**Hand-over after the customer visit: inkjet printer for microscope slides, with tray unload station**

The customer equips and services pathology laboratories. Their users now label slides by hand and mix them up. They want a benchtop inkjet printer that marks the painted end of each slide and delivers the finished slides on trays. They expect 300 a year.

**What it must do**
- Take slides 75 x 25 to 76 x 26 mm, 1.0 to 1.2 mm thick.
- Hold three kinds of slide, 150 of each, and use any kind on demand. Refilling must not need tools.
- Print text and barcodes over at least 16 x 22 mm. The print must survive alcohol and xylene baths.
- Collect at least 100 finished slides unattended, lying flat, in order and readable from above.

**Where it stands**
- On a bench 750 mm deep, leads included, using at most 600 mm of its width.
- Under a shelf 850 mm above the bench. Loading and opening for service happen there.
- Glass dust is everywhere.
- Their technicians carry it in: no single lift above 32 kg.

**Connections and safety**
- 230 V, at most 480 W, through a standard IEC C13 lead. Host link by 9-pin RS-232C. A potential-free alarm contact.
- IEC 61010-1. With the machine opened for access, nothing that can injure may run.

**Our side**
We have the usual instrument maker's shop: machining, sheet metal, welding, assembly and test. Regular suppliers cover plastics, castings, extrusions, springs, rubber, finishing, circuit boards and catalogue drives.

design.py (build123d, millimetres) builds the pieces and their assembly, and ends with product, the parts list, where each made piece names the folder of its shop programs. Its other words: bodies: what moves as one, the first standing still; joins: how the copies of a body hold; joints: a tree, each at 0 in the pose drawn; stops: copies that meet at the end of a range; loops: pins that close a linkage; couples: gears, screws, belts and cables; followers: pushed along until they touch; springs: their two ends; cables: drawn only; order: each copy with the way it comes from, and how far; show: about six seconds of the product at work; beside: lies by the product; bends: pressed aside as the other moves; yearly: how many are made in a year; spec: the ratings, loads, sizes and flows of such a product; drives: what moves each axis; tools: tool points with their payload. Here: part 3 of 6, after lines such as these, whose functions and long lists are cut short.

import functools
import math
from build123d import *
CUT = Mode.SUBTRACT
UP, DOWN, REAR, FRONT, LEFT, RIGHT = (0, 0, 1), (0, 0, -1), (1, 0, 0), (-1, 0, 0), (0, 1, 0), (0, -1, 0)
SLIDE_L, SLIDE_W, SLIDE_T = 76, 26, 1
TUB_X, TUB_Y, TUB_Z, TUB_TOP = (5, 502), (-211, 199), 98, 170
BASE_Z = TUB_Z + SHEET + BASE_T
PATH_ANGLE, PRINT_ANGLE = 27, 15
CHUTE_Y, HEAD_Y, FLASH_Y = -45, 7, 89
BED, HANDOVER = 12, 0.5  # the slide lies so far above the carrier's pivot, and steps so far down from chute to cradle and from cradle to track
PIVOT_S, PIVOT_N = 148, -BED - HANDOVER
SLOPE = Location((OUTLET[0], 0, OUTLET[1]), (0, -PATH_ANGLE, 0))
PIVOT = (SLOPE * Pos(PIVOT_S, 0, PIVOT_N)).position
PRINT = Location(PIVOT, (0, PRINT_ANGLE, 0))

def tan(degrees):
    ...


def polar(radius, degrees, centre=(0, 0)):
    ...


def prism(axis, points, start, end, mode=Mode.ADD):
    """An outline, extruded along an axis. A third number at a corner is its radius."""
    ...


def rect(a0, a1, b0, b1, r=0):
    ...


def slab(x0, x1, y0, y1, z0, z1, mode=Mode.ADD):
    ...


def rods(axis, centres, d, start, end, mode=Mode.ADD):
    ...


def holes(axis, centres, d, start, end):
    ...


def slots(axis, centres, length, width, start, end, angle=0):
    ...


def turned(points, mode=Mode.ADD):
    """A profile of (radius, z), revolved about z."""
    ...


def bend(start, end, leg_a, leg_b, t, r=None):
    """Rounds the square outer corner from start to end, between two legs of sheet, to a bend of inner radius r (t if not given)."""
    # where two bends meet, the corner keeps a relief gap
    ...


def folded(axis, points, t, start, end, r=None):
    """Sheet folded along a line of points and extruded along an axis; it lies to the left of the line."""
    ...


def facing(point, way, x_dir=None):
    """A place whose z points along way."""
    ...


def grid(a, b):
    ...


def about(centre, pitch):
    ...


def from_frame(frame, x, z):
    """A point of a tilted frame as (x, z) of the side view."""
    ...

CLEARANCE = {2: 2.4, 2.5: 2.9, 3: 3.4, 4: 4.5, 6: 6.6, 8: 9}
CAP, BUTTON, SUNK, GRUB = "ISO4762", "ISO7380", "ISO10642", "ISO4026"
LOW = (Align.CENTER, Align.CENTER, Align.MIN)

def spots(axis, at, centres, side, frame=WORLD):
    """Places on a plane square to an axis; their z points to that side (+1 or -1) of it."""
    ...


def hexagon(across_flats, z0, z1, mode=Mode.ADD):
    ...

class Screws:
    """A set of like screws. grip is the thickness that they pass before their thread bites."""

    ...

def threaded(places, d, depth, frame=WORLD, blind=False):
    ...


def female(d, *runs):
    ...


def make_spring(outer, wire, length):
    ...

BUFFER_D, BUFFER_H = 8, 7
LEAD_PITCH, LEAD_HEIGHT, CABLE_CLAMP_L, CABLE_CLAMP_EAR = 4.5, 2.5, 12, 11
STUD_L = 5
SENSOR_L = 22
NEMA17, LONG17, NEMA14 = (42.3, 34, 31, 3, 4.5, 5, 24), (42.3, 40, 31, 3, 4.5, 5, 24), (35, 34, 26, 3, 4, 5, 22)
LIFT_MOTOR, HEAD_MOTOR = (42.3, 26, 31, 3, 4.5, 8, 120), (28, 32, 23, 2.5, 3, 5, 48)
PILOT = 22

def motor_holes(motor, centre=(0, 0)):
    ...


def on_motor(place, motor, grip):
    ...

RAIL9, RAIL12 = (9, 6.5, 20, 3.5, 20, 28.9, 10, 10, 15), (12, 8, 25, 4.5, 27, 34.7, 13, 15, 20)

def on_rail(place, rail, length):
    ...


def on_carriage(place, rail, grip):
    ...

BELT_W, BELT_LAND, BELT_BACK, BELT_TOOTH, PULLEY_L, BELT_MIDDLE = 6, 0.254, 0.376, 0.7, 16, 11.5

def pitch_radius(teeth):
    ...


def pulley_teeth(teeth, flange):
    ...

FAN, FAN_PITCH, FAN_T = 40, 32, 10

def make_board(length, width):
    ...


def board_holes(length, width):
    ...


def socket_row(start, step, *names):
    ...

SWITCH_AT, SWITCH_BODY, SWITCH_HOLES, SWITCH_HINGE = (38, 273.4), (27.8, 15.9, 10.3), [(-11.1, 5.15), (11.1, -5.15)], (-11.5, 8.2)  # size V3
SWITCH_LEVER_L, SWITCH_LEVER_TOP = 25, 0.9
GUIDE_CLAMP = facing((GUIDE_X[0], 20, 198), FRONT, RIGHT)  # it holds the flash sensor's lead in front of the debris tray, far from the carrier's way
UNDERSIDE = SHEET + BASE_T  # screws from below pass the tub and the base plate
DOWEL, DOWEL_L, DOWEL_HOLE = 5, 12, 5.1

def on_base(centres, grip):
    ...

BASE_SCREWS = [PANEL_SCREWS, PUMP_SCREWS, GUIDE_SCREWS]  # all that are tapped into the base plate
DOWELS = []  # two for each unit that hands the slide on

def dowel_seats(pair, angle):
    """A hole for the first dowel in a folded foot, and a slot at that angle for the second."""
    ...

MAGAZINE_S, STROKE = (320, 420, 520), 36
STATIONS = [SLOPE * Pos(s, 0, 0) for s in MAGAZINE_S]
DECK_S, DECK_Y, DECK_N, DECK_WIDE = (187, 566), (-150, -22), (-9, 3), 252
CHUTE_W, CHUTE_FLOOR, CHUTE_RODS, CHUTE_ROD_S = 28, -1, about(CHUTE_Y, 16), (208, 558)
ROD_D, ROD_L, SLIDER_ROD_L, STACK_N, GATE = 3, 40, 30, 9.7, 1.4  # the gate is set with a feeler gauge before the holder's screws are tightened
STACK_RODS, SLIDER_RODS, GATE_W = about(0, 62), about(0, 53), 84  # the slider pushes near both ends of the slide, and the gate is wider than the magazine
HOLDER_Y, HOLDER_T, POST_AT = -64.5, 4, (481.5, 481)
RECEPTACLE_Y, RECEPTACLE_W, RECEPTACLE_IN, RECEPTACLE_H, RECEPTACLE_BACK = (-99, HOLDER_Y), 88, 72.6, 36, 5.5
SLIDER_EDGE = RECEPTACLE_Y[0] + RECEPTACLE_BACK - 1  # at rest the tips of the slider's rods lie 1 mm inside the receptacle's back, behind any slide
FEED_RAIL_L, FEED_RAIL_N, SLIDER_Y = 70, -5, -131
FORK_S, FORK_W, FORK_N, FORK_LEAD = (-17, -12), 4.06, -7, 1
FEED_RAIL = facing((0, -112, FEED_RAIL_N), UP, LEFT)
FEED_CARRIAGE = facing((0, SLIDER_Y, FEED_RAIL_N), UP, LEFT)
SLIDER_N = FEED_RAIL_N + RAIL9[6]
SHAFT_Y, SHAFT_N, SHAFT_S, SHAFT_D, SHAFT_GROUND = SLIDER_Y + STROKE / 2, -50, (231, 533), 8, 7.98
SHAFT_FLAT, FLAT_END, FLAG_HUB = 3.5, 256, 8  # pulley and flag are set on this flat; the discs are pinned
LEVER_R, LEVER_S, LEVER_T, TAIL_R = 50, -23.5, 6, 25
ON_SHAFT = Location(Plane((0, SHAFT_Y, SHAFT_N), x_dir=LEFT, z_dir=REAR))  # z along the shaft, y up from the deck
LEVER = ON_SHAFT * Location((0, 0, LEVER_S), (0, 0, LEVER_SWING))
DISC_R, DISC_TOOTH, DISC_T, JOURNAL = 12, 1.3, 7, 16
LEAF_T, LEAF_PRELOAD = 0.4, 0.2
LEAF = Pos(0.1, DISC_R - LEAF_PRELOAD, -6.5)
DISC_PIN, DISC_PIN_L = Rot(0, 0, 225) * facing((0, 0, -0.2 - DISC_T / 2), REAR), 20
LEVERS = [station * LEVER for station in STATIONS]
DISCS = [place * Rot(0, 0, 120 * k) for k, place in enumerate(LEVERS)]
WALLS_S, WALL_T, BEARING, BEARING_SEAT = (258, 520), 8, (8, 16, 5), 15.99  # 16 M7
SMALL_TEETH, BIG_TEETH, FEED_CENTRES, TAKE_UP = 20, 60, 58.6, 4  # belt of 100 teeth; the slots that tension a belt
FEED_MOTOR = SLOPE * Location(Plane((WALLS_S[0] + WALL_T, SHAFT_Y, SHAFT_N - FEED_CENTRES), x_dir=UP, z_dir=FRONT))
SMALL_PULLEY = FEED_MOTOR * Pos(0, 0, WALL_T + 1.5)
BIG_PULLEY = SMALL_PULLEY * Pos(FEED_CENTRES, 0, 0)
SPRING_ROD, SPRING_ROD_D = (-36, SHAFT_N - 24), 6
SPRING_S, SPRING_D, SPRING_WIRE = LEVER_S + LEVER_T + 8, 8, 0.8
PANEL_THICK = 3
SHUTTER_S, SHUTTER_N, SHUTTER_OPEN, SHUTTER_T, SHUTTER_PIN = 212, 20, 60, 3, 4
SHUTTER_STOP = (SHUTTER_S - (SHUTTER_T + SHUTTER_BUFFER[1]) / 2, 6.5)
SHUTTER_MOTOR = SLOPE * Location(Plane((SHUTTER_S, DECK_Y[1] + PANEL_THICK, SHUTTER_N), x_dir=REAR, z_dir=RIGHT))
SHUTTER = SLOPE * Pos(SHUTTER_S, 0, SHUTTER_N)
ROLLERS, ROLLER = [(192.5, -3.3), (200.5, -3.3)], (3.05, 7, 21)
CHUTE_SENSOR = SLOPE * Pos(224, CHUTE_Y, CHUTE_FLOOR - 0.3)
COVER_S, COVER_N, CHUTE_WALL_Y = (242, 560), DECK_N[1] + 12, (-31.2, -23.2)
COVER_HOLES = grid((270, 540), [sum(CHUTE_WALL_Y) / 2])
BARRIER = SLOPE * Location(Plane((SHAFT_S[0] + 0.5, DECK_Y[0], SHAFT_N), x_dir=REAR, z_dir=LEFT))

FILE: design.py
CONTROL_BOARD, CONTROL_SIZE = Location(Plane((215, DECK_Y[0] - PANEL_THICK - 10, 118), x_dir=REAR, z_dir=RIGHT)), (220, 140)
CONTROL_SOCKETS = {**socket_row((22, 127), (22, 0), "tilt motor", "head motor", "travel motor", "ejector motor"),
                   **socket_row((128, 127), (17, 0), "shutter", "heater fan", "light barrier", "chute sensor", "air sensor"),
                   **socket_row((22, 80), (0, -10), "jaw", "tilt home", "travel home", "head home", "head card", "keypad", "station"),
                   **socket_row((40, 10), (14, 0), "pump", "ink level", "flap", "flash fan", "flash sensor"), "flash supply": (126, 10), "flash heat": (142, 10),
                   **socket_row((199, 18), (0, 20), "supply", "heater"), **socket_row((196, 84), (0, 12), "serial", "alarm", "DIL switch")}
CONTROL_POSTS = [CONTROL_BOARD * Pos(x, y, -10) for x, y in board_holes(*CONTROL_SIZE)]
HEATER_POSTS = [(196, 273), (262, 273)]
FLOOR_X, FLOOR_Z_STACK = from_frame(Rot(0, -PATH_ANGLE, 0), 0, STACK_N)


def upright(dx, dz):
    """A point of a receptacle, so far behind and above the middle of its stack's foot as the bench sees it."""
    return from_frame(Rot(0, PATH_ANGLE, 0), FLOOR_X + dx, FLOOR_Z_STACK + dz)


def upright_foot(dx):
    """Where an upright face of a receptacle meets the deck."""
    s, n = upright(dx, 0)
    return s - (n - DECK_N[1]) * tan(PATH_ANGLE), DECK_N[1]


def at_stations(places):
    return [station * place for station in STATIONS for place in places]


POST_MIDDLE = (RECEPTACLE_W + RECEPTACLE_IN) / 4
FEED_RAIL_SCREWS = Screws("Feeder rail screw", CAP, 3, 6, 3, at_stations(on_rail(FEED_RAIL, RAIL9, FEED_RAIL_L)))
SLIDER_SCREWS = Screws("Slider screw", SUNK, 3, 6, 3, at_stations(on_carriage(FEED_CARRIAGE, RAIL9, 3)))
RECEPTACLE_SCREWS = Screws("Receptacle screw", CAP, 3, 16, 12,
                           at_stations(spots("z", DECK_N[0], [(upright_foot(-POST_MIDDLE)[0] + 1.6, -80), (upright_foot(POST_MIDDLE)[0] + 1.6, -80)], -1)))
HOLDER_SCREWS = Screws("Holder screw", BUTTON, 3, 10, HOLDER_T, at_stations(spots("y", HOLDER_Y + HOLDER_T, [upright(-POST_MIDDLE, 24)], 1)))
SIDE_HOLES = [(s, -3) for s in (280, 370, 470, 555)]
WALL_HOLES = [(WALLS_S[0] + WALL_T / 2, -30), (WALLS_S[0] + WALL_T / 2, -100), (WALLS_S[1] + WALL_T / 2, -24), (WALLS_S[1] + WALL_T / 2, -62)]
RIGHT_PANEL_SCREWS = Screws("Right panel screw", BUTTON, 4, 10, PANEL_THICK, spots("y", DECK_Y[0] - PANEL_THICK, SIDE_HOLES + WALL_HOLES, -1, SLOPE))
LEFT_PANEL_SCREWS = Screws("Left panel screw", BUTTON, 4, 8, PANEL_THICK, spots("y", DECK_Y[1] + PANEL_THICK, [(s, -5) for s, _ in SIDE_HOLES] + WALL_HOLES, 1, SLOPE))
FEEDER_FOOT_SCREWS = Screws("Feeder foot screw", CAP, 4, 8, PANEL_THICK, on_base(grid((202, 446), [DECK_Y[0] - 17]) + grid((229, 446), [DECK_Y[1] + 17]), PANEL_THICK))
FEED_MOTOR_SCREWS = Screws("Ejector motor screw", BUTTON, 3, 8, 4, on_motor(FEED_MOTOR, LONG17, 4))
SMALL_PULLEY_SCREW = Screws("Motor pulley screw", GRUB, 3, 5, 0, [SMALL_PULLEY * facing((7, 0, 3.5), REAR)])
BIG_PULLEY_SCREW = Screws("Shaft pulley screw", GRUB, 3, 5, 0, [BIG_PULLEY * facing((SHAFT_FLAT + 5, 0, 3.5), REAR)])
LEAF_SCREWS = Screws("Leaf screw", CAP, 3, 8, LEAF_T, [place * LEAF * facing((22, LEAF_T, 3), LEFT) for place in LEVERS])
FLAG = SLOPE * ON_SHAFT * Pos(0, 0, SHAFT_S[0])
FLAG_SCREW = Screws("Flag screw", GRUB, 3, 4, 0, [FLAG * facing((0, SHAFT_FLAT + 4, FLAG_HUB / 2), LEFT)])
BARRIER_SCREWS = Screws("Light barrier screw", BUTTON, 3, 6, PANEL_THICK, [BARRIER * facing((x, 0, -PANEL_THICK), DOWN) for x in (-4, 4)])
SHUTTER_MOTOR_SCREWS = Screws("Shutter motor screw", BUTTON, 3, 4, 1, [SHUTTER_MOTOR * facing((x, -8, -1), DOWN) for x in (-17.5, 17.5)])
SHUTTER_SCREW = Screws("Shutter screw", GRUB, 3, 4, 0, [SHUTTER * facing((0, -26.3, 5.5), UP)])
CHUTE_COVER_SCREWS = Screws("Chute cover screw", BUTTON, 3, 20, COVER_N + 3 - DECK_N[1], spots("z", COVER_N + 3, COVER_HOLES, 1, SLOPE))
CONTROL_SCREWS = Screws("Control board screw", BUTTON, 3, 6, 1.6, [p * Pos(0, 0, 11.6) for p in CONTROL_POSTS])
HEATER_POST_SCREWS = Screws("Heater post screw", BUTTON, 4, 10, PANEL_THICK, spots("y", DECK_Y[1], HEATER_POSTS, -1))
FEEDER_DOWELS = grid((242, 433), [DECK_Y[1] + 17])
BASE_SCREWS.append(FEEDER_FOOT_SCREWS)
DOWELS.extend(FEEDER_DOWELS)


def make_feeder_deck():
    (s0, s1), (y0, y1), (n0, n1), chute = DECK_S, DECK_Y, DECK_N, about(CHUTE_Y, CHUTE_W)
    with BuildPart() as deck:
        prism("z", [(s0, -63), (DECK_WIDE, -63, 7), (DECK_WIDE, y0), (s1, y0), (s1, y1), (s0, y1)], n0, n1)
        slab(s0, s1, *chute, CHUTE_FLOOR, n1, CUT)
        prism("z", rect(s0 - 10, 205, *about(CHUTE_Y, ROLLER[2] + 0.6), 0), n0, n1, CUT)
        slots("z", grid([sum(CHUTE_ROD_S) / 2], CHUTE_RODS), CHUTE_ROD_S[1] - CHUTE_ROD_S[0] + 4, ROD_D + 0.1, -ROD_D, n1)
        holes("y", ROLLERS, 3, -63, y1)
        for s in MAGAZINE_S:
            prism("z", rect(s - 11, s + 11, y0 - 10, -74, 3.5), FEED_RAIL_N, n1, CUT)
            prism("z", rect(s + LEVER_S - 1.5, s - 8, SLIDER_Y - 6, SLIDER_Y + 6 + STROKE, 3.5), n0, n1, CUT)  # its ends stop the slider's fork
        FEED_RAIL_SCREWS.tap(SLOPE, through=FEED_RAIL_N - n0)
        RECEPTACLE_SCREWS.clear(SLOPE)
        threaded(spots("y", y0, SIDE_HOLES, -1), 4, 8, blind=True)
        threaded(spots("y", y1, [(s, -5) for s, _ in SIDE_HOLES], 1), 4, 6, blind=True)
        CHUTE_COVER_SCREWS.tap(SLOPE)
        threaded([CHUTE_SENSOR * Pos(0, 0, 1)], 5, SENSOR_L, SLOPE)
    return deck.part


def side_panel(y, outward, top, windows):
    """A feeder side panel from y outward, with its foot turned outward."""
    t = PANEL_THICK
    prism("y", [(192, BASE_Z), (456, BASE_Z), (456, BASE_Z + 2 * t + 1.5), (484, 135), *top], y, y + outward * t)
    slab(192, 456, y, y + outward * 26, BASE_Z, BASE_Z + t)
    bend((192, y, BASE_Z), (456, y, BASE_Z), (0, outward, 0), UP, t)
    for window in windows:
        prism("y", window, y, y + outward * t, CUT)
    FEEDER_FOOT_SCREWS.clear()


def make_right_panel():
    with BuildPart() as panel:
        side_panel(DECK_Y[0], -1, [(484, 430), (*from_frame(SLOPE, DECK_S[1], DECK_N[1]), 3), (*from_frame(SLOPE, DECK_WIDE, DECK_N[1]), 3), (188, 245, 20), (192, 215, 20)],
                   [rect(275, 420, 145, 240, 12), [(300, 275, 10), (440, 275, 10), (440, 345, 10)]])
        RIGHT_PANEL_SCREWS.clear()
        BARRIER_SCREWS.clear()
        threaded(CONTROL_POSTS, 3, PANEL_THICK)
    return panel.part


def make_left_panel():
    nose = [(*from_frame(SLOPE, s, n), 4) for s, n in ((236, 19), (220, 31), (189, 31), (189, -10))]
    with BuildPart() as panel:
        side_panel(DECK_Y[1], 1, [(484, 447, 4), (400, 445, 60), (210, 384, 4), (210, 322), *nose, (192, 256)],
                   [rect(275, 420, 145, 240, 12), [(310, 275, 10), (440, 275, 10), (440, 340, 10)]])
        LEFT_PANEL_SCREWS.clear()
        HEATER_POST_SCREWS.clear()
        SHUTTER_MOTOR_SCREWS.tap(through=PANEL_THICK)
        holes("y", [from_frame(SLOPE, SHUTTER_S, SHUTTER_N)], 9.4, DECK_Y[1], DECK_Y[1] + PANEL_THICK)
        holes("y", [from_frame(SLOPE, *SHUTTER_STOP)], SHUTTER_PIN, DECK_Y[1], DECK_Y[1] + PANEL_THICK)
        dowel_seats(FEEDER_DOWELS, 0)
    return panel.part


def make_magazine_holder():
    """The wall between magazines and chute. Its windows are the gates, which pass one slide and hold back the next."""
    foot = [from_frame(SLOPE, s, DECK_N[1]) for s in (271, DECK_S[1])]
    (x, z), half = POST_AT, GATE_W / 2
    with BuildPart() as holder:
        prism("y", [*foot, (x + 7.5, foot[1][1]), (x + 7.5, z + 7.5, 7), (x - 7.5, z + 7.5, 7), (x - 7.5, 466, 2), (464, 466, 2), (464, 479, 2), (440, 478, 40), (foot[0][0], 398, 6)],
              HOLDER_Y, HOLDER_Y + HOLDER_T)
        for s in MAGAZINE_S:
            prism("y", [from_frame(SLOPE, s + ds, n) for ds, n in ((-half, -5), (half, -5), (half, STACK_N + GATE), (-half, STACK_N + GATE))], HOLDER_Y, HOLDER_Y + HOLDER_T, CUT)
        holes("y", [POST_AT], 4, HOLDER_Y, HOLDER_Y + HOLDER_T)
        HOLDER_SCREWS.clear()
    return holder.part


def make_receptacle():
    (y0, y1), wall, outer, inner = RECEPTACLE_Y, RECEPTACLE_BACK, RECEPTACLE_W / 2, RECEPTACLE_IN / 2
    with BuildPart() as receptacle:
        prism("y", [upright_foot(-outer), upright_foot(outer), (*upright(outer, RECEPTACLE_H), 2), (*upright(-outer, RECEPTACLE_H), 2)], y0, y1)
        prism("y", [upright(-inner, -60), upright(inner, -60), upright(inner, 60), upright(-inner, 60)], y0 + wall, y1, CUT)
        prism("y", rect(*about(0, 2 * SLIDER_RODS[1] + ROD_D + 0.8), -5, 15.5, 4.5), y0, y1, CUT)  # for the slider
        holes("y", grid(STACK_RODS, [STACK_N - ROD_D / 2]), ROD_D + 0.05, y0, y0 + wall)
        RECEPTACLE_SCREWS.tap(STATIONS[0])
        HOLDER_SCREWS.tap(STATIONS[0])
    return receptacle.part

def make_slider():
    """Its wing carries a rod in a rebate at each edge; the fork under it takes the pin of the ring's lever."""
    top, wing, half = SLIDER_N + 3, (SLIDER_EDGE - SLIDER_ROD_L, SLIDER_EDGE - 1), SLIDER_RODS[1] - ROD_D / 2 - 0.05
    fork, mouth = about(SLIDER_Y, FORK_W), about(SLIDER_Y, FORK_W + 2 * FORK_LEAD)
    with BuildPart() as slider:
        prism("z", rect(FORK_S[0], 12, SLIDER_Y - 10, SLIDER_Y + 10, 1), SLIDER_N, top)
        slab(-half - 2.5, half + 2.5, *wing, SLIDER_N, STACK_N + 0.8 - ROD_D)
        slab(-half, half, *wing, SLIDER_N, top)
        slab(-half, half, SLIDER_Y + 10, wing[1], top, top + 1)
        slab(*FORK_S, SLIDER_Y - 6, SLIDER_Y + 6, FORK_N, SLIDER_N)
        prism("x", [(mouth[0], FORK_N), (mouth[1], FORK_N), (fork[1], FORK_N + FORK_LEAD), (fork[1], 3), (fork[0], 3), (fork[0], FORK_N + FORK_LEAD)], *FORK_S, CUT)
        SLIDER_SCREWS.clear(STATIONS[0])
    return slider.part


def bearing_wall(s, foot, outer_face):
    """A cross wall under the deck; the bearing goes in from its outer face."""
    prism("x", rect(*DECK_Y, foot, DECK_N[0]), s, s + WALL_T)
    holes("x", [(SHAFT_Y, SHAFT_N)], 14, s, s + WALL_T)
    seat = s if outer_face < 0 else s + WALL_T - BEARING[2]
    holes("x", [(SHAFT_Y, SHAFT_N)], BEARING_SEAT, seat, seat + BEARING[2])
    holes("x", [SPRING_ROD], SPRING_ROD_D + 0.1, s, s + WALL_T)
    for y, side in zip(DECK_Y, (-1, 1)):
        threaded(spots("y", y, WALL_HOLES, side), 4, 8, blind=True)


def make_motor_wall():
    middle = (SHAFT_Y, SHAFT_N - FEED_CENTRES)
    screws = motor_holes(LONG17, middle)
    with BuildPart() as wall:
        bearing_wall(WALLS_S[0], -132, -1)
        for centres, d, deep in (([middle], PILOT + 0.2, WALL_T), (screws, CLEARANCE[3], WALL_T), (screws, 6.5, WALL_T - FEED_MOTOR_SCREWS.grip)):
            slots("x", centres, d + TAKE_UP, d, WALLS_S[0], WALLS_S[0] + deep, 90)
    return wall.part


def make_bearing_wall():
    with BuildPart() as wall:
        bearing_wall(WALLS_S[1], -82, 1)
    return wall.part


CLIP6, CLIP12, SHAFT_GROOVE, DISC_GROOVE = (6, 12, 0.7), (12, 23, 1.3), 0.76, 1.35
SHAFT_CLIPS = (WALLS_S[0] - CLIP6[2] - 0.03, WALLS_S[1] + WALL_T + 0.03)


def make_ejector_shaft():
    (s0, s1), r = SHAFT_S, SHAFT_GROUND / 2
    sides = [about(s + CLIP6[2] / 2, SHAFT_GROOVE) for s in SHAFT_CLIPS]
    grooves = [p for a, b in sides for p in ((r, a), (CLIP6[0] / 2, a), (CLIP6[0] / 2, b), (r, b))]
    with BuildPart() as shaft:
        turned([(0, s0), (r - 0.5, s0), (r, s0 + 0.5), *grooves, (r, s1 - 0.5), (r - 0.5, s1), (0, s1)])
        slab(-r, r, SHAFT_FLAT, r, s0, FLAT_END, CUT)
        with Locations(*[(SLOPE * ON_SHAFT).inverse() * place * DISC_PIN for place in DISCS]):
            Cylinder(1.5, SHAFT_D, mode=CUT)
    return shaft.part


DISC_CLIP, DISC_END, DISC_PLAY = LEVER_T + 0.2, 9.2, 0.08


def make_driver_disc():
    """Its tooth meets the tip of the ring's leaf one way round, and lifts it the other."""
    r, root, low = (JOURNAL - DISC_PLAY) / 2, CLIP12[0] / 2, -0.2 - DISC_T
    with BuildPart() as disc:
        turned([(SHAFT_D / 2, low), (DISC_R, low), (DISC_R, -0.2), (r, -0.2), (r, DISC_CLIP), (root, DISC_CLIP), (root, DISC_CLIP + DISC_GROOVE), (r, DISC_CLIP + DISC_GROOVE),
                (r, DISC_END - 0.5), (r - 0.5, DISC_END), (SHAFT_D / 2, DISC_END)])
        crown = DISC_R + DISC_TOOTH
        ramp = 90 + 6 + math.degrees(math.acos(DISC_R / crown))
        prism("z", [(0, DISC_R - 1), (0, crown), polar(crown, 96), polar(DISC_R, ramp), polar(DISC_R - 1, ramp)], low, -0.2)
        with Locations(DISC_PIN):
            Cylinder(1.5, 2 * DISC_R, mode=CUT)
    return disc.part


def make_ejector_ring():
    with BuildPart() as ring:
        prism("z", [(-5, LEVER_R + 5, 4.9), (-7, 14, 6), (-13, 5, 8), (-13, -7, 8), (-5, -16, 6), (-4.5, -TAIL_R - 4.5, 4), (4.5, -TAIL_R - 4.5, 4), (5, -16, 6), (15, -6, 6),
                    (28, 1, 2), (28, LEAF.position.Y + 4, 2), (7, LEAF.position.Y + 4, 5), (5, LEVER_R + 5, 4.9)], 0, LEVER_T)
        slab(16.5, 28, 3.5, LEAF.position.Y, -7, 0)
        holes("z", [(0, 0)], JOURNAL, 0, LEVER_T)
        holes("z", [(0, LEVER_R), (0, -TAIL_R)], 4, 0, LEVER_T)
        LEAF_SCREWS.tap(LEVERS[0], through=LEAF.position.Y - 3.5)
    return ring.part


def make_leaf():
    with BuildPart() as leaf:
        slab(0, 27, 0, LEAF_T, 0, 6.3)
        holes("y", [(22, 3)], 3.2, 0, LEAF_T)
    return leaf.part


def make_tail_pin():
    """Its head keeps the spring's hook on."""
    with BuildPart() as pin:
        turned([(0, 0), (1.6, 0), (2, 0.4), (2, 20), (3, 20), (3, 21), (0, 21)])
    return pin.part


def spring_ends(k):
    tail = (STATIONS[k] * LEVER * Pos(0, -TAIL_R, SPRING_S - LEVER_S)).position
    anchor = (STATIONS[k] * Pos(SPRING_S, *SPRING_ROD)).position
    way = (anchor - tail).normalized()
    return tail + way * 2, anchor - way * (SPRING_ROD_D / 2)


SPRING_L = (spring_ends(0)[1] - spring_ends(0)[0]).length


def make_return_spring():
    return make_spring(SPRING_D, SPRING_WIRE, SPRING_L)


def make_flag():
    with BuildPart() as flag:
        rods("z", [(0, 0)], 15, 0, FLAG_HUB)
        slab(-27, 0, -3, 3, 0, 1.5)
        holes("z", [(0, 0)], SHAFT_D, 0, FLAG_HUB)
        holes("y", [(0, FLAG_HUB / 2)], 3, 0, 8)  # M3
    return flag.part


def make_light_barrier():
    with BuildPart() as barrier:
        slab(-7.5, 7.5, -4, 4, 0, 6)
        for x in (-6.5, 2.5):
            slab(x, x + 4, -3, 3, 6, 15)
        holes("z", grid((-4, 4), [0]), 3, 0, 5)
    return barrier.part


def make_geared_stepper():
    with BuildPart() as case:
        rods("z", [(0, -8)], 28, -19, 0)
        prism("z", rect(-21, 21, -11.5, -4.5, 3.4), -1, 0)
        slab(-7.3, 7.3, -25, -20, -17, -1)
        rods("z", [(0, 0)], 9, 0, 1.5)
        holes("z", [(0, 0)], 5.1, -5, 1.5)
        holes("z", grid((-17.5, 17.5), [-8]), 3.6, -1, 0)
    return case.part


def make_geared_shaft():
    with BuildPart() as shaft:
        rods("z", [(0, 0)], 5, -4.9, 10)
        for y in (-4, 1.5):
            slab(-3, 3, y, y + 2.5, 4, 10, CUT)
    return shaft.part


def make_shutter():
    """Its blade dips between the chute's rods, below the slide."""
    half, tip, blade = SHUTTER_T / 2, CHUTE_FLOOR + 0.3 - SHUTTER_N, about(CHUTE_Y, 10)
    with BuildPart() as shutter:
        rods("y", [(0, 0)], 13, blade[0], -22.6)
        prism("y", [(-6, 0), (-6, -2.4), (-half, -9, 8), (-half, tip, 0.5), (half, tip, 0.5), (half, -9, 8), (6, -2.4), (6, 0)], *blade)
        holes("y", [(0, 0)], 5, blade[0], -22.6)
        holes("z", [(0, -26.3)], 3, 0, 7)  # M3
    return shutter.part


def make_chute_cover():
    with BuildPart() as cover:
        prism("z", rect(*COVER_S, HOLDER_Y + HOLDER_T + 0.5, DECK_Y[1] - 0.3, 2), COVER_N, COVER_N + 3)
        CHUTE_COVER_SCREWS.clear(SLOPE)
    return cover.part


def make_chute_wall():
    """It squares up the slide that the slider throws, and keeps it off the far bank."""
    with BuildPart() as wall:
        slab(*COVER_S, *CHUTE_WALL_Y, DECK_N[1], COVER_N)
        holes("z", COVER_HOLES, CLEARANCE[3], DECK_N[1], COVER_N)
    return wall.part


MAGAZINE_H, MAGAZINE_W, MAGAZINE_D = 225, 72, 28.5  # the downhill wall stands above a full, sloping stack of the thickest slides
LEDGE_N, LEDGE_REACH, LEDGE_W = STACK_N - 1.2, (6.5, 6), 10.5  # in the receptacle the stack rods lift the slides 1.2 off the ledges


def make_magazine():
    """For 150 slides; drawn lying on its back. A ledge is folded in from each side wall and carries the stack, so that it is filled on the bench and changed full.
    It stands on the sloping deck on the legs beside the ledges; back and lips end higher, to let slider and slide pass."""
    lip, clear, w, d = 7, 10, MAGAZINE_W, MAGAZINE_D
    rise, ledge = (w - 1) * tan(PATH_ANGLE), (LEDGE_N - DECK_N[1]) / math.cos(math.radians(PATH_ANGLE))
    low, low_tip, high_tip, high = [(ledge + (y - 1) * tan(PATH_ANGLE), y) for y in (1, LEDGE_REACH[0], w - LEDGE_REACH[1], w - 1)]
    with BuildPart() as magazine:
        folded("x", [(lip, d), (0, d), (0, 0), (w, 0), (w, d), (w - lip, d)], 1, 0, MAGAZINE_H)
        prism("z", [(0, 0), (clear + 1.5, 0), (clear + 1.5, 3), (rise + clear, w - 3), (rise + clear, w), (0, w)], 0, 4, CUT)
        slab(0, clear + 4, 0, lip, d - 4, d, CUT)
        slab(0, rise + clear, w - lip, w, d - 4, d, CUT)
        slab(0, rise, w - lip, w, 0, d, CUT)
        for x, y in (low, high):
            slab(0, x + 4, y - 1, y + 1, *about(d / 2, LEDGE_W + 2), CUT)
        for line in ([(low[0] + 5, low[1]), low, low_tip], [high_tip, high, (high[0] + 5, high[1])]):
            folded("z", line, 1, *about(d / 2, LEDGE_W))
        prism("z", [(MAGAZINE_H - 1, 3), (MAGAZINE_H + 18, 3, 14), (MAGAZINE_H + 18, w - 3, 14), (MAGAZINE_H - 1, w - 3)], 0, 1)
    return magazine.part


def make_slide():
    with BuildPart() as slide:
        Box(SLIDE_L, SLIDE_W, SLIDE_T, align=LOW)
    return slide.part


# ---------------------------------------------------------------- carrier
BEAM_X, BEAM_Y, BEAM_TOP = (122, 187), (-124, 173), 196
TRAVEL, TILT, JAW_OPEN = (-3, 147), PATH_ANGLE + PRINT_ANGLE, 2
CARRIER_RAIL_X, CARRIER_RAIL_L = 140, 200
CARRIER_RAIL = facing((CARRIER_RAIL_X, 29, BEAM_TOP), UP, LEFT)
CARRIER_CARRIAGE = facing((CARRIER_RAIL_X, CHUTE_Y + 2, BEAM_TOP), UP, LEFT)
BRACKET_Z, BRACKET_T = BEAM_TOP + RAIL12[6], 3
BELT_X, DRIVE_Y, TRAVEL_CENTRES = 171, -95, 250  # belt of 270 teeth
TRAVEL_MOTOR = facing((BELT_X - 6, DRIVE_Y, BEAM_TOP - 3), UP, RIGHT) * Pos(0, 6, 0)
TRAVEL_PULLEY = TRAVEL_MOTOR * Pos(0, 0, 6)
IDLER = Pos(BELT_X, DRIVE_Y + TRAVEL_CENTRES, BEAM_TOP)
BELT_RUN = BELT_X - pitch_radius(SMALL_TEETH)
CRADLE = PRINT * Pos(0, CHUTE_Y, 0)
TILT_MOTOR = CRADLE * Location(Plane((0, 24, 0), x_dir=UP, z_dir=RIGHT))
SLIDE_U, CRADLE_END, CRADLE_LEAD = -6, 32, 1
TILT_PIN, TILT_FLANGE = 3, 19.5  # the stop pin, and half the width of the flange that carries the motor
TILT_STOP = (26, BED - 5 - TILT_PIN / 2)  # to print, the motor holds the cradle's bed down on this pin
JAW_SOLENOID = CRADLE * Location(Plane((21, -1, BED - 5), x_dir=LEFT, z_dir=DOWN))
JAW_PIN, JAW_AXIS = (3, BED - 2.5), 6.3
HOME_SENSOR = Pos(156.8, CHUTE_Y - 4, BRACKET_Z - 1)
TILT_SENSOR = Pos(PIVOT.X - 3.1, CHUTE_Y - 0.5, PIVOT.Z - 9.9)  # it is set with a feeler gauge, 0.5 from the corner of the cradle's hub at full tilt
TRAVEL_STOPS = [Pos(CARRIER_RAIL_X - 10.5, CHUTE_Y + 2 + end + way * (RAIL12[5] + BUFFER_D) / 2, BEAM_TOP) for end, way in zip(TRAVEL, (-1, 1))]
BELT_Z, GRIP_X, GRIP_T, GRIP_PITCH = (TRAVEL_PULLEY * Pos(0, 0, BELT_MIDDLE)).position.Z, BELT_RUN + BELT_LAND + BELT_TOOTH, 3, 13
# The carrier's leads roll in an upright loop between rail and belt, from a clamp on its arm to a clamp on the loop bracket, at mid travel
LOOP_X, LOOP_Y, LOOP_R = 154, 28, 18
TIE_Y, TIE_Z = LOOP_Y + sum(TRAVEL) / 2, BRACKET_Z + BRACKET_T + 2 * LOOP_R
BIGHT_Y = TIE_Y + 0.5 - TRAVEL[0] / 2  # middle of the loop's half circle, which goes half the carrier's way and never reaches a clamp
LOOP_CLAMPS = [Location((LOOP_X, LOOP_Y - CABLE_CLAMP_L / 2, BRACKET_Z + BRACKET_T), (0, 0, 180)), Pos(LOOP_X, TIE_Y - CABLE_CLAMP_L / 2, TIE_Z)]
# On their way there two brackets hold them, and the air sensor's lead, over the belt
LEAD_BRACKET_Y, LEAD_X, LEAD_Z = (-60, 25), 173.5, 226
LEAD_BRACKETS = [Pos(0, y, 0) for y in LEAD_BRACKET_Y]
CABLE_CLAMPS = [*LOOP_CLAMPS, *[place * Location((LEAD_X, 0, LEAD_Z), (0, 0, 180)) for place in LEAD_BRACKETS], GUIDE_CLAMP]
BEAM_DOWELS = grid([154], (BEAM_Y[0] - 12, BEAM_Y[1] + 12))
JAW_SPRING, JAW_SPRING_AT = (5.5, 0.35, 8), JAW_SOLENOID * facing((10, 0, JAW_AXIS), REAR)  # diameter, wire, fitted length

BEAM_SCREWS = Screws("Beam screw", CAP, 4, 8, 3, on_base(grid((132, 176), (BEAM_Y[0] - 13, BEAM_Y[1] + 13)), 3))
CARRIER_RAIL_SCREWS = Screws("Carrier rail screw", CAP, 3, 8, 3.5, on_rail(CARRIER_RAIL, RAIL12, CARRIER_RAIL_L))
TRAVEL_MOTOR_SCREWS = Screws("Travel motor screw", BUTTON, 3, 6, 3, on_motor(TRAVEL_MOTOR, NEMA17, 3))
TRAVEL_PULLEY_SCREW = Screws("Travel pulley screw", GRUB, 3, 5, 0, [TRAVEL_PULLEY * facing((7, 0, 3.5), REAR)])
BRACKET_SCREWS = Screws("Bracket screw", CAP, 3, 6, BRACKET_T, on_carriage(CARRIER_CARRIAGE, RAIL12, BRACKET_T)[1::2])
CLAMP_SCREWS = Screws("Belt clamp screw", BUTTON, 3, 12, BRACKET_T + 6, on_carriage(CARRIER_CARRIAGE, RAIL12, BRACKET_T + 6)[::2])
GRIP_SCREWS = Screws("Belt grip screw", BUTTON, 3, 8, GRIP_T, spots("x", GRIP_X + GRIP_T, grid([CHUTE_Y + 2], about(BELT_Z, GRIP_PITCH)), 1))
TILT_MOTOR_SCREWS = Screws("Tilt motor screw", SUNK, 3, 6, BRACKET_T, on_motor(TILT_MOTOR, NEMA14, BRACKET_T))  # flush, as the plunger of the empty jaw swings over them
CRADLE_SCREW = Screws("Cradle screw", GRUB, 3, 4, 0, [CRADLE * facing((0, 9, -6), DOWN)])
JAW_SOLENOID_SCREWS = Screws("Jaw solenoid screw", CAP, 2, 4, 2.8, [JAW_SOLENOID * facing((x, 0, -2.8), DOWN) for x in (-5, 5)])
CABLE_CLAMP_SCREWS = Screws("Cable clamp screw", BUTTON, 3, 8, 2 * LEAD_HEIGHT, [place * Pos(CABLE_CLAMP_EAR, 0, 2 * LEAD_HEIGHT) for place in CABLE_CLAMPS])
LOOP_BRACKET_SCREWS = Screws("Loop bracket screw", BUTTON, 3, 6, 3, spots("z", BEAM_TOP - 3, grid([177], about(TIE_Y - CABLE_CLAMP_L / 2, 10)), -1))
LEAD_BRACKET_SCREWS = Screws("Lead bracket screw", BUTTON, 3, 6, 3, spots("z", BEAM_TOP - 3, [(LEAD_X, y) for middle in LEAD_BRACKET_Y for y in about(middle, 10)], -1))
BASE_SCREWS.append(BEAM_SCREWS)
DOWELS.extend(BEAM_DOWELS)


def make_carrier_beam():
    (y0, y1), low = BEAM_Y, BEAM_TOP - 3
    with BuildPart() as beam:
        folded("x", [(y0 - 20, BASE_Z), (y0 + 3, BASE_Z), (y0 + 3, low), (y1 - 3, low), (y1 - 3, BASE_Z), (y1 + 20, BASE_Z)], 3, *BEAM_X)
        holes("z", [(BELT_X, DRIVE_Y)], PILOT + 0.3, low, BEAM_TOP)
        for screws in (BEAM_SCREWS, TRAVEL_MOTOR_SCREWS, LOOP_BRACKET_SCREWS, LEAD_BRACKET_SCREWS):
            screws.clear()
        dowel_seats(BEAM_DOWELS, 90)
        CARRIER_RAIL_SCREWS.tap(through=3)
        threaded(TRAVEL_STOPS, 3, 3)
        slots("z", [tuple(IDLER.position)[:2]], 4.2 + TAKE_UP, 4.2, low, BEAM_TOP, 90)
        threaded([HOME_SENSOR], 5, SENSOR_L)
    return beam.part


def make_loop_bracket():
    back = BEAM_X[1] + 2
    with BuildPart() as bracket:
        folded("y", [(BELT_X + 1, BEAM_TOP), (back, BEAM_TOP), (back, TIE_Z), (LOOP_X - 7, TIE_Z)], 3, *about(TIE_Y - CABLE_CLAMP_L / 2, 20))
        LOOP_BRACKET_SCREWS.tap(through=3)
        CABLE_CLAMP_SCREWS.tap(through=3)
    return bracket.part


def make_lead_bracket():
    """Its back stands between the belt and the waste hose."""
    back = LEAD_X + 10
    with BuildPart() as bracket:
        folded("y", [(LEAD_X - 4, BEAM_TOP), (back, BEAM_TOP), (back, LEAD_Z), (LEAD_X - CABLE_CLAMP_EAR - 4, LEAD_Z)], 3, *about(0, 20))
        LEAD_BRACKET_SCREWS.tap(LEAD_BRACKETS[0], through=3)
        CABLE_CLAMP_SCREWS.tap(LEAD_BRACKETS[0], through=3)
    return bracket.part


def make_idler_stud():
    with BuildPart() as stud:
        turned([(0, -8), (2, -8), (2, 0), (4.5, 0), (4.5, 9.9), (2.5, 9.9), (2.5, 19.1), (4.5, 19.1), (4.5, 21.5), (0, 21.5)])
        hexagon(3, 19.5, 21.5, CUT)
    return stud.part


def make_idler():
    with BuildPart() as idler:
        pulley_teeth(SMALL_TEETH, 16)
        holes("z", [(0, 0)], 5.05, 0, PULLEY_L)
    return idler.part


def make_carrier_bracket():
    y, top = CHUTE_Y + 24, BRACKET_Z + BRACKET_T
    square = [(*from_frame(PRINT, u, w), 4) for u, w in ((TILT_FLANGE, -12), (TILT_STOP[0] + 5, TILT_STOP[1]), (17.5, 21), (-TILT_FLANGE, TILT_FLANGE), (-TILT_FLANGE, -12))]
    with BuildPart() as bracket:
        prism("z", [(90, CHUTE_Y - 12, 3), (160, CHUTE_Y - 12, 3), (160, y - 7.5), (162, LOOP_Y, 3), (137, LOOP_Y, 3), (137, LOOP_Y - 14, 3), (143, LOOP_Y - 22, 3), (143, y - 7.5, 3), (124, y - 7.5), (124, y), (90, y)], BRACKET_Z, top)
        prism("y", [(90, BRACKET_Z), (124, BRACKET_Z), (124, top + 4), *square, (83.5, 224, 3), (90, top + 4)], y - BRACKET_T, y)
        bend((90, y, BRACKET_Z), (124, y, BRACKET_Z), RIGHT, UP, BRACKET_T)
        holes("y", [from_frame(PRINT, 0, 0)], PILOT + 0.3, y - BRACKET_T, y)
        holes("y", [from_frame(PRINT, *TILT_STOP)], TILT_PIN, y - BRACKET_T, y)
        TILT_MOTOR_SCREWS.clear()
        CABLE_CLAMP_SCREWS.tap(through=BRACKET_T)
        BRACKET_SCREWS.clear()
        holes("z", [tuple(p.position)[:2] for p in CLAMP_SCREWS.places], CLEARANCE[3], BRACKET_Z, top)
        holes("z", [(PIVOT.X - (PIVOT.Z - BRACKET_Z - 1.5) * tan(PRINT_ANGLE), CRADLE_SCREW.places[0].position.Y)], 6.5, BRACKET_Z, top)  # for the key
        threaded([TILT_SENSOR], 5, SENSOR_L)
    return bracket.part


def make_belt_clamp():
    y, foot = CHUTE_Y + 2, BRACKET_Z + BRACKET_T
    with BuildPart() as clamp:
        slab(145.5, GRIP_X, y - 12, y + 12, foot, foot + 6)
        slab(160.5, GRIP_X, y - 12, y + 12, BELT_Z - 10, foot)
        slab(156, GRIP_X, y - 12, y + 12, foot, BELT_Z + 10)
        slab(BELT_RUN - BELT_BACK, GRIP_X, y - 12, y + 12, *about(BELT_Z, BELT_W + 0.4), CUT)  # the belt lies in this groove
        holes("z", [tuple(p.position)[:2] for p in CLAMP_SCREWS.places], CLEARANCE[3], foot, foot + 6)
        GRIP_SCREWS.tap()
    return clamp.part


def make_belt_grip():
    with BuildPart() as grip:  # its twelve teeth, which mesh with the belt's, are not drawn
        prism("x", rect(*about(CHUTE_Y + 2, 24), *about(BELT_Z, 20), 2), GRIP_X, GRIP_X + GRIP_T)
        GRIP_SCREWS.clear()
    return grip.part


def make_cradle():
    half, end = SLIDE_W / 2, CRADLE_END
    with BuildPart() as cradle:
        slab(-20, end, 1.5 - half, half + 4, BED - 5, BED)  # narrow enough for the jaw to shut on slides 25 wide
        prism("z", [(-20, half), (end - 8, half), (end, half + 2), (end, half + 4), (-20, half + 4)], BED, BED + 2)  # the fixed jaw, with its lead-in
        prism("y", [(end, BED - CRADLE_LEAD), (end, BED + 2), (end - CRADLE_LEAD - 2, BED + 2)], -half, half + 4, CUT)
        slab(-7, 7, -4, half + 4, -7, BED - 5)
        holes("y", [(0, 0)], 5, -4, half + 4)
        holes("y", [JAW_PIN], 2.5, -half, -3)
        JAW_SOLENOID_SCREWS.clear(CRADLE, counterbore=3)
        holes("z", [(0, 9)], 3, -7, 0)  # M3
    return cradle.part


def make_jaw():
    half = SLIDE_W / 2
    with BuildPart() as jaw:
        prism("y", [(-4, BED - 5.5, 1), (14, BED - 5.5, 2), (17, -3.5, 2), (26, -3.5, 2), (26, BED + 2, 1), (-4, BED + 2, 1)], -half - 4, -half)
        holes("y", [JAW_PIN], 2.55, -half - 4, -half)
        holes("y", [(21, BED - 5 - JAW_AXIS)], 2, -half - 4, -half)  # M2
    return jaw.part


# Solenoids: length, width, height, axis above the base, plunger, pitch and thread of the holes in the base
SMALL_SOLENOID, LARGE_SOLENOID = (20, 12, 11, JAW_AXIS, 4, 10, 2), (30, 16, 14, 7.9, 5.5, 15, 3)


def make_solenoid(size):
    length, width, high, axis, plunger, pitch, screw = size
    with BuildPart() as frame:
        slab(-length / 2, length / 2, -width / 2, width / 2, 0, 1.5)
        for x in (-length / 2, length / 2 - 1.2):
            slab(x, x + 1.2, -width / 2, width / 2, 0, high)
        rods("x", [(0, axis)], 2 * (high - axis) - 0.6, -length / 2, length / 2)
        holes("x", [(0, axis)], plunger + 0.1, 3 - length / 2, length / 2)
        holes("x", [(0, axis)], 2.1, -length / 2, 0)
        holes("z", grid(about(0, pitch), [0]), screw, 0, 1.5)
    return frame.part


def solenoid(name, size, grams):
    return {"bought": name, "material": "zinc steel", "finish": "zinc steel", "grams": grams, "threads": female(size[6], *[((x, 0, 0), (x, 0, 1.5)) for x in about(0, size[5])])}


def make_jaw_plunger():
    with BuildPart() as plunger:
        rods("x", [(0, JAW_AXIS)], 4, JAW_OPEN - 7, 19)
        rods("x", [(0, JAW_AXIS)], 7, 10 + JAW_SPRING[2], 19)
        rods("x", [(0, JAW_AXIS)], 2, -16, 0)
    return plunger.part


def make_jaw_spring():
    return make_spring(*JAW_SPRING)


# ---------------------------------------------------------------- print unit, in the frame PRINT
STAND_X, STAND_Y, STAND_T = (14, 66), -63, 10
HEAD_GAP, HEAD_UP, CAP_TOP, LIP_T = 1.2, 10, 10.5, 1.5
NOZZLES, LIP_FOOT = BED + SLIDE_T + HEAD_GAP, CAP_TOP - LIP_T
HEAD_DOWN = NOZZLES - CAP_TOP + 0.3 * LIP_T  # capped, with the foam lip squeezed by 30 %
HEAD_RAIL_U, HEAD_RAIL_L, HEAD_SCREW_Y = -72, 60, -31
HEAD_RAIL = PRINT * Location(Plane((HEAD_RAIL_U, STAND_Y, 31), x_dir=UP, z_dir=LEFT))
HEAD_CARRIAGE = HEAD_RAIL * Pos(-2, 0, 0)
HOLDER_FACE, HOLDER_W, HOLDER_BACK = STAND_Y + RAIL9[6], (14.5, 44), -47
SHELF_T = 8
HEAD_MOTOR_AT = PRINT * facing((HEAD_RAIL_U, HEAD_SCREW_Y, -SHELF_T), UP, FRONT)
HEAD_NUT = (5, 16, 3, 8, 9, 12, 2)
HEAD_NUT_AT = PRINT * Pos(HEAD_RAIL_U, HEAD_SCREW_Y, HOLDER_W[0] - HEAD_NUT[2])
HEAD_SENSOR = PRINT * Pos(-71, -50.5, 9.6)
CAP_Y, CAP_DRAIN, CAP_SEAT, DRAIN_W = about(HEAD_Y, 34), -33, 6, 3.3
FITTING = PRINT * facing((-52, CAP_Y[0], DRAIN_W), RIGHT)
STOP_AT = from_frame(SLOPE, PIVOT_S + SLIDE_U - SLIDE_L / 2 - 2.1, SLIDE_T / 2 - HANDOVER)
LID_SWITCH = Location(Plane((SWITCH_AT[0], STAND_Y - STAND_T, SWITCH_AT[1]), x_dir=REAR, z_dir=RIGHT))
SWITCH_TABS, SWITCH_TAB_L = (4.5, -3.5), 8  # common and normally open
HEAD_STOP = HEAD_CARRIAGE * Pos((RAIL9[5] + BUFFER_D) / 2 + HEAD_UP, 8.8, 0)
HEAD_CARD, HEAD_CARD_SIZE = Location(Plane((18, STAND_Y - STAND_T - 8, 150), x_dir=REAR, z_dir=RIGHT)), (44, 66)
HEAD_CARD_POSTS = [HEAD_CARD * Pos(x, y, -8) for x, y in board_holes(*HEAD_CARD_SIZE)]
STAND_DOWELS = grid(about(sum(STAND_X) / 2, 41), [STAND_Y - STAND_T / 2])

STAND_SCREWS = Screws("Stand screw", BUTTON, 4, 20, UNDERSIDE, spots("z", TUB_Z, grid(about(sum(STAND_X) / 2, 20), [STAND_Y - STAND_T / 2]), -1))
SHELF_SCREWS = Screws("Shelf screw", CAP, 3, 16, STAND_T, spots("y", STAND_Y - STAND_T, grid((-82, -59), [-SHELF_T / 2]), -1, PRINT))
HEAD_RAIL_SCREWS = Screws("Head rail screw", CAP, 3, 8, 3, on_rail(HEAD_RAIL, RAIL9, HEAD_RAIL_L))
HEAD_HOLDER_SCREWS = Screws("Head holder screw", BUTTON, 3, 8, 5, on_carriage(HEAD_CARRIAGE, RAIL9, 5))
HEAD_MOTOR_SCREWS = Screws("Head motor screw", CAP, 2.5, 10, SHELF_T - 0.5, on_motor(HEAD_MOTOR_AT, HEAD_MOTOR, SHELF_T - 0.5))
HEAD_NUT_SCREWS = Screws("Head nut screw", CAP, 2, 6, 4, [HEAD_NUT_AT * Pos(0, y, HEAD_NUT[2] + 4) for y in about(0, HEAD_NUT[5])])
HEAD_SCREWS = Screws("Head screw", CAP, 3, 14, 10, spots("x", HOLDER_BACK - 10, [(HEAD_Y - 9, 24), (HEAD_Y + 9, 34)], -1, PRINT))
CAP_BLOCK_SCREWS = Screws("Cap block screw", CAP, 3, 16, 10, spots("x", -66, grid(about(HEAD_Y, 24), [-SHELF_T / 2]), -1, PRINT))
CAP_PLATE_SCREW = Screws("Cap plate screw", SUNK, 3, 8, LIP_FOOT - CAP_SEAT, [PRINT * Pos(-61, HEAD_Y, LIP_FOOT)])
DRAIN_PLUG = Screws("Drain plug", GRUB, 3, 3, 0, [PRINT * facing((-24, HEAD_Y, DRAIN_W), REAR)])  # set in thread sealant
LID_SWITCH_SCREWS = Screws("Lid switch screw", BUTTON, 3, 16, SWITCH_BODY[2], [LID_SWITCH * Pos(x, y, SWITCH_BODY[2]) for x, y in SWITCH_HOLES])
HEAD_CARD_SCREWS = Screws("Head card screw", BUTTON, 3, 6, 1.6, [p * Pos(0, 0, 9.6) for p in HEAD_CARD_POSTS])
DOWELS.extend(STAND_DOWELS)


def make_print_stand():
    (x0, x1), y, t = STAND_X, STAND_Y, STAND_T
    with BuildPart() as stand:
        prism("y", [(x0, BASE_Z), (x1, BASE_Z), (x1, 258, 7), (x1 + 12, 270, 3), (x1 + 12, 304, 3), (*from_frame(PRINT, -58, 62), 3), (*from_frame(PRINT, -84, 62), 3),
                    (20, 290, 6), (x0, 230)], y - t, y)
        for screws in (STAND_SCREWS, HEAD_RAIL_SCREWS, LID_SWITCH_SCREWS):
            screws.tap()
        holes("z", STAND_DOWELS, DOWEL_HOLE, BASE_Z, BASE_Z + 8)
        SHELF_SCREWS.clear()
        threaded([HEAD_STOP, *HEAD_CARD_POSTS], 3, STUD_L + 1, blind=True)
        holes("y", [STOP_AT], 4, y - t, y)
        holes("y", [(FITTING.position.X, FITTING.position.Z)], 6.5, y - t, y)  # for the waste hose
    return stand.part


def make_print_shelf():
    with BuildPart() as shelf:
        prism("z", [(-88, STAND_Y), (-53, STAND_Y), (-53, -20, 5), (-26, -20, 2), (-26, CAP_Y[1], 2), (-56, CAP_Y[1]), (-56, -14, 3.5), (-88, -14, 3)], -SHELF_T, 0)
        holes("z", [(HEAD_RAIL_U, HEAD_SCREW_Y)], PILOT + 0.1, -SHELF_T, 0)
        HEAD_MOTOR_SCREWS.clear(PRINT, counterbore=1)
        SHELF_SCREWS.tap(PRINT)
        CAP_BLOCK_SCREWS.tap(PRINT)
        threaded([HEAD_SENSOR], 5, SENSOR_L, PRINT)
    return shelf.part


def make_head_holder():
    (w0, w1), y = HOLDER_W, HOLDER_FACE
    with BuildPart() as holder:
        prism("z", [(-84, y), (-52, y), (-52, -13, 4.5), (HOLDER_BACK, -13), (HOLDER_BACK, HEAD_Y + 18, 1), (-57, HEAD_Y + 18, 1), (-57, -18, 4.5), (-84, -18, 3)], w0, w1)
        prism("z", [(-90, y + 5), (-57, y + 5, 4.5), (-57, -10), (-90, -10)], w0 + 4, w1, CUT)
        holes("z", [(HEAD_RAIL_U, HEAD_SCREW_Y)], 8.2, w0, w0 + 4)
        HEAD_HOLDER_SCREWS.clear(PRINT)
        HEAD_NUT_SCREWS.clear(PRINT)
        HEAD_SCREWS.clear(PRINT)
    return holder.part


def make_print_head():
    """Piezo head with 128 nozzles in a row of 18 mm, at the front of the slide's painted end."""
    with BuildPart() as head:
        prism("z", rect(HOLDER_BACK, -22, HEAD_Y - 14, HEAD_Y + 14, 2), NOZZLES + 4, 42)
        slab(HOLDER_BACK + 1, -23, HEAD_Y - 7, HEAD_Y + 7, NOZZLES, NOZZLES + 4)
        slab(-30, -26, HEAD_Y - 9, HEAD_Y + 9, 42, 46)
        rods("z", [(-39, HEAD_Y)], 4, 42, 48)
        holes("x", [(HEAD_Y - 9, 24), (HEAD_Y + 9, 34)], 3, HOLDER_BACK, HOLDER_BACK + 6)
    return head.part


def make_cap_block():
    (y0, y1), groove = CAP_Y, about(HEAD_Y, 26.2)
    with BuildPart() as block:
        slab(-66, -24, y0, y1, 0, 8)
        slab(-66, -56, y0, y1, -10, 0)
        slab(-66, -24, *groove, CAP_SEAT, 8, CUT)
        # the drain: down past the O-ring, forward, and out to the right
        holes("z", [(CAP_DRAIN, HEAD_Y)], 4.6, CAP_SEAT - 1.2, CAP_SEAT)
        holes("z", [(CAP_DRAIN, HEAD_Y)], 2.1, DRAIN_W, CAP_SEAT)
        threaded(DRAIN_PLUG.places, 3, 4, PRINT)
        holes("x", [(HEAD_Y, DRAIN_W)], 2.5, -54, -24)
        threaded([FITTING], 3, 5, PRINT)
        holes("y", [(-52, DRAIN_W)], 2.5, y0, HEAD_Y)
        CAP_BLOCK_SCREWS.clear(PRINT)
        CAP_PLATE_SCREW.tap(PRINT)
    return block.part


def make_cap_plate():
    with BuildPart() as plate:
        prism("z", rect(-72, -23, *about(HEAD_Y, 26), 2), CAP_SEAT, LIP_FOOT)
        rods("z", [(CAP_DRAIN, HEAD_Y)], 3.1, CAP_SEAT - 1.1, CAP_SEAT)  # the spigot, which squeezes the O-ring by 25 %
        holes("z", [(CAP_DRAIN, HEAD_Y)], 1.5, CAP_SEAT - 1.1, LIP_FOOT)
        CAP_PLATE_SCREW.clear(PRINT)
    return plate.part

def make_cap_lip():
    with BuildPart() as lip:
        prism("z", rect(-46, -23, *about(HEAD_Y, 13), 3), LIP_FOOT, CAP_TOP)
        prism("z", rect(-44.3, -24.7, *about(HEAD_Y, 7), 1.5), LIP_FOOT, CAP_TOP, CUT)
    return lip.part


def make_o_ring():
    with BuildPart() as ring:
        Torus(2, 0.5)
    return ring.part


def make_hose_fitting():
    with BuildPart() as fitting:
        hexagon(5.5, 0, 4)
        turned([(0, -4), (1.5, -4), (1.5, 4), (2, 4), (2, 6), (2.3, 6), (1.6, 10), (0, 10)])
        holes("z", [(0, 0)], 1.6, -4, 10)
    return fitting.part


def make_lid_switch():
    length, high, thick = SWITCH_BODY
    with BuildPart() as switch:
        prism("z", rect(*about(0, length), *about(0, high), 1), 0, thick)
        for z in (0, thick - 2.4):
            slab(*about(SWITCH_HINGE[0], 3), high / 2 - 0.8, high / 2 + 1.2, z, z + 2.4)
        holes("z", [SWITCH_HINGE], 1.5, 1, thick - 1)
        holes("z", SWITCH_HOLES, 3.1, 0, thick)
        for y in SWITCH_TABS:
            slab(length / 2, length / 2 + SWITCH_TAB_L, *about(y, 0.5), *about(thick / 2, 4.8))
    return switch.part


def make_switch_lever():
    """About its hinge, along x."""
    with BuildPart() as lever:
        rods("z", [(0, 0)], 1.4, 1.1, SWITCH_BODY[2] - 1.1)
        slab(0, SWITCH_LEVER_L, SWITCH_LEVER_TOP - 0.5, SWITCH_LEVER_TOP, *about(SWITCH_BODY[2] / 2, 4.4))
    return lever.part


def make_head_card():
    with BuildPart() as card:
        add(make_board(*HEAD_CARD_SIZE))
        slab(12, 32, 22, 42, 1.6, 4)
        slab(12, 32, 56, 61, 1.6, 6)
        slab(12, 32, 5, 11, 1.6, 9)
    return card.part


# ---------------------------------------------------------------- dryer
TUBE, TUBE_WALL, TUBE_X, TUBE_Z = 50, 2, (150, 276), 291
TUBE_Y = about(FLASH_Y, TUBE)
HEATER = facing((246, FLASH_Y, TUBE_Z), REAR)
HEATER_L, HEATER_S = 30, 45.6
HEATER_POST_L = TUBE_Y[0] - DECK_Y[1] - PANEL_THICK
DUCT_PIVOT, DUCT_T, DUCT_PITCH, DUCT_TAPER, DUCT_FLOOR = (158, 308), 1, 13.5, 5.4, 267.8
DUCT = Location((148, FLASH_Y, 317.6), (0, -DUCT_PITCH, 0))  # its roof's rear edge
AIR_SENSOR = facing((176, TUBE_Y[1] - 8, 296), RIGHT)  # by it the heater is pulsed to keep the air at 45 C

TUBE_SCREWS = Screws("Heater tube screw", CAP, 4, 60, TUBE, spots("y", TUBE_Y[1], HEATER_POSTS[:1], 1) + spots("y", TUBE_Y[1], HEATER_POSTS[1:], 1))
HEATER_SCREWS = Screws("Heater screw", BUTTON, 3, 6, TUBE_WALL + 0.2, spots("y", TUBE_Y[1], grid([231], about(TUBE_Z, 26)), 1))
HEATER_FAN_SCREWS = Screws("Heater fan screw", BUTTON, 3, 14, FAN_T, [HEATER * Pos(x, y, FAN_T) for x, y in grid(about(0, FAN_PITCH), [FAN_PITCH / 2])])


def make_heater_tube():
    with BuildPart() as tube:
        prism("x", rect(*TUBE_Y, *about(TUBE_Z, TUBE)), *TUBE_X)
        prism("x", rect(*about(FLASH_Y, TUBE - 2 * TUBE_WALL), *about(TUBE_Z, TUBE - 2 * TUBE_WALL)), *TUBE_X, CUT)
        TUBE_SCREWS.clear()
        HEATER_SCREWS.clear()
        holes("y", [DUCT_PIVOT], 3.1, *TUBE_Y)
        holes("y", [(AIR_SENSOR.position.X, AIR_SENSOR.position.Z)], 5, FLASH_Y, TUBE_Y[1])  # M5 x 0.5
    return tube.part


def make_heater():
    half = HEATER_S / 2
    with BuildPart() as heater:
        slab(-half, half + 0.2, -half, half, -HEATER_L, 0)
        for y in range(-12, 13, 4):
            slab(-15, 15, y - 1.4, y + 1.4, -HEATER_L, 0, CUT)
        holes("z", grid(about(0, FAN_PITCH), [FAN_PITCH / 2]), 3, -6, 0)
        holes("x", grid(about(0, 26), [-HEATER_L / 2]), 3, half - 5, half + 0.2)
    return heater.part


def duct_half(x):
    """Half the duct's outer width, that far along its roof."""
    return 27.3 + x * tan(DUCT_TAPER)
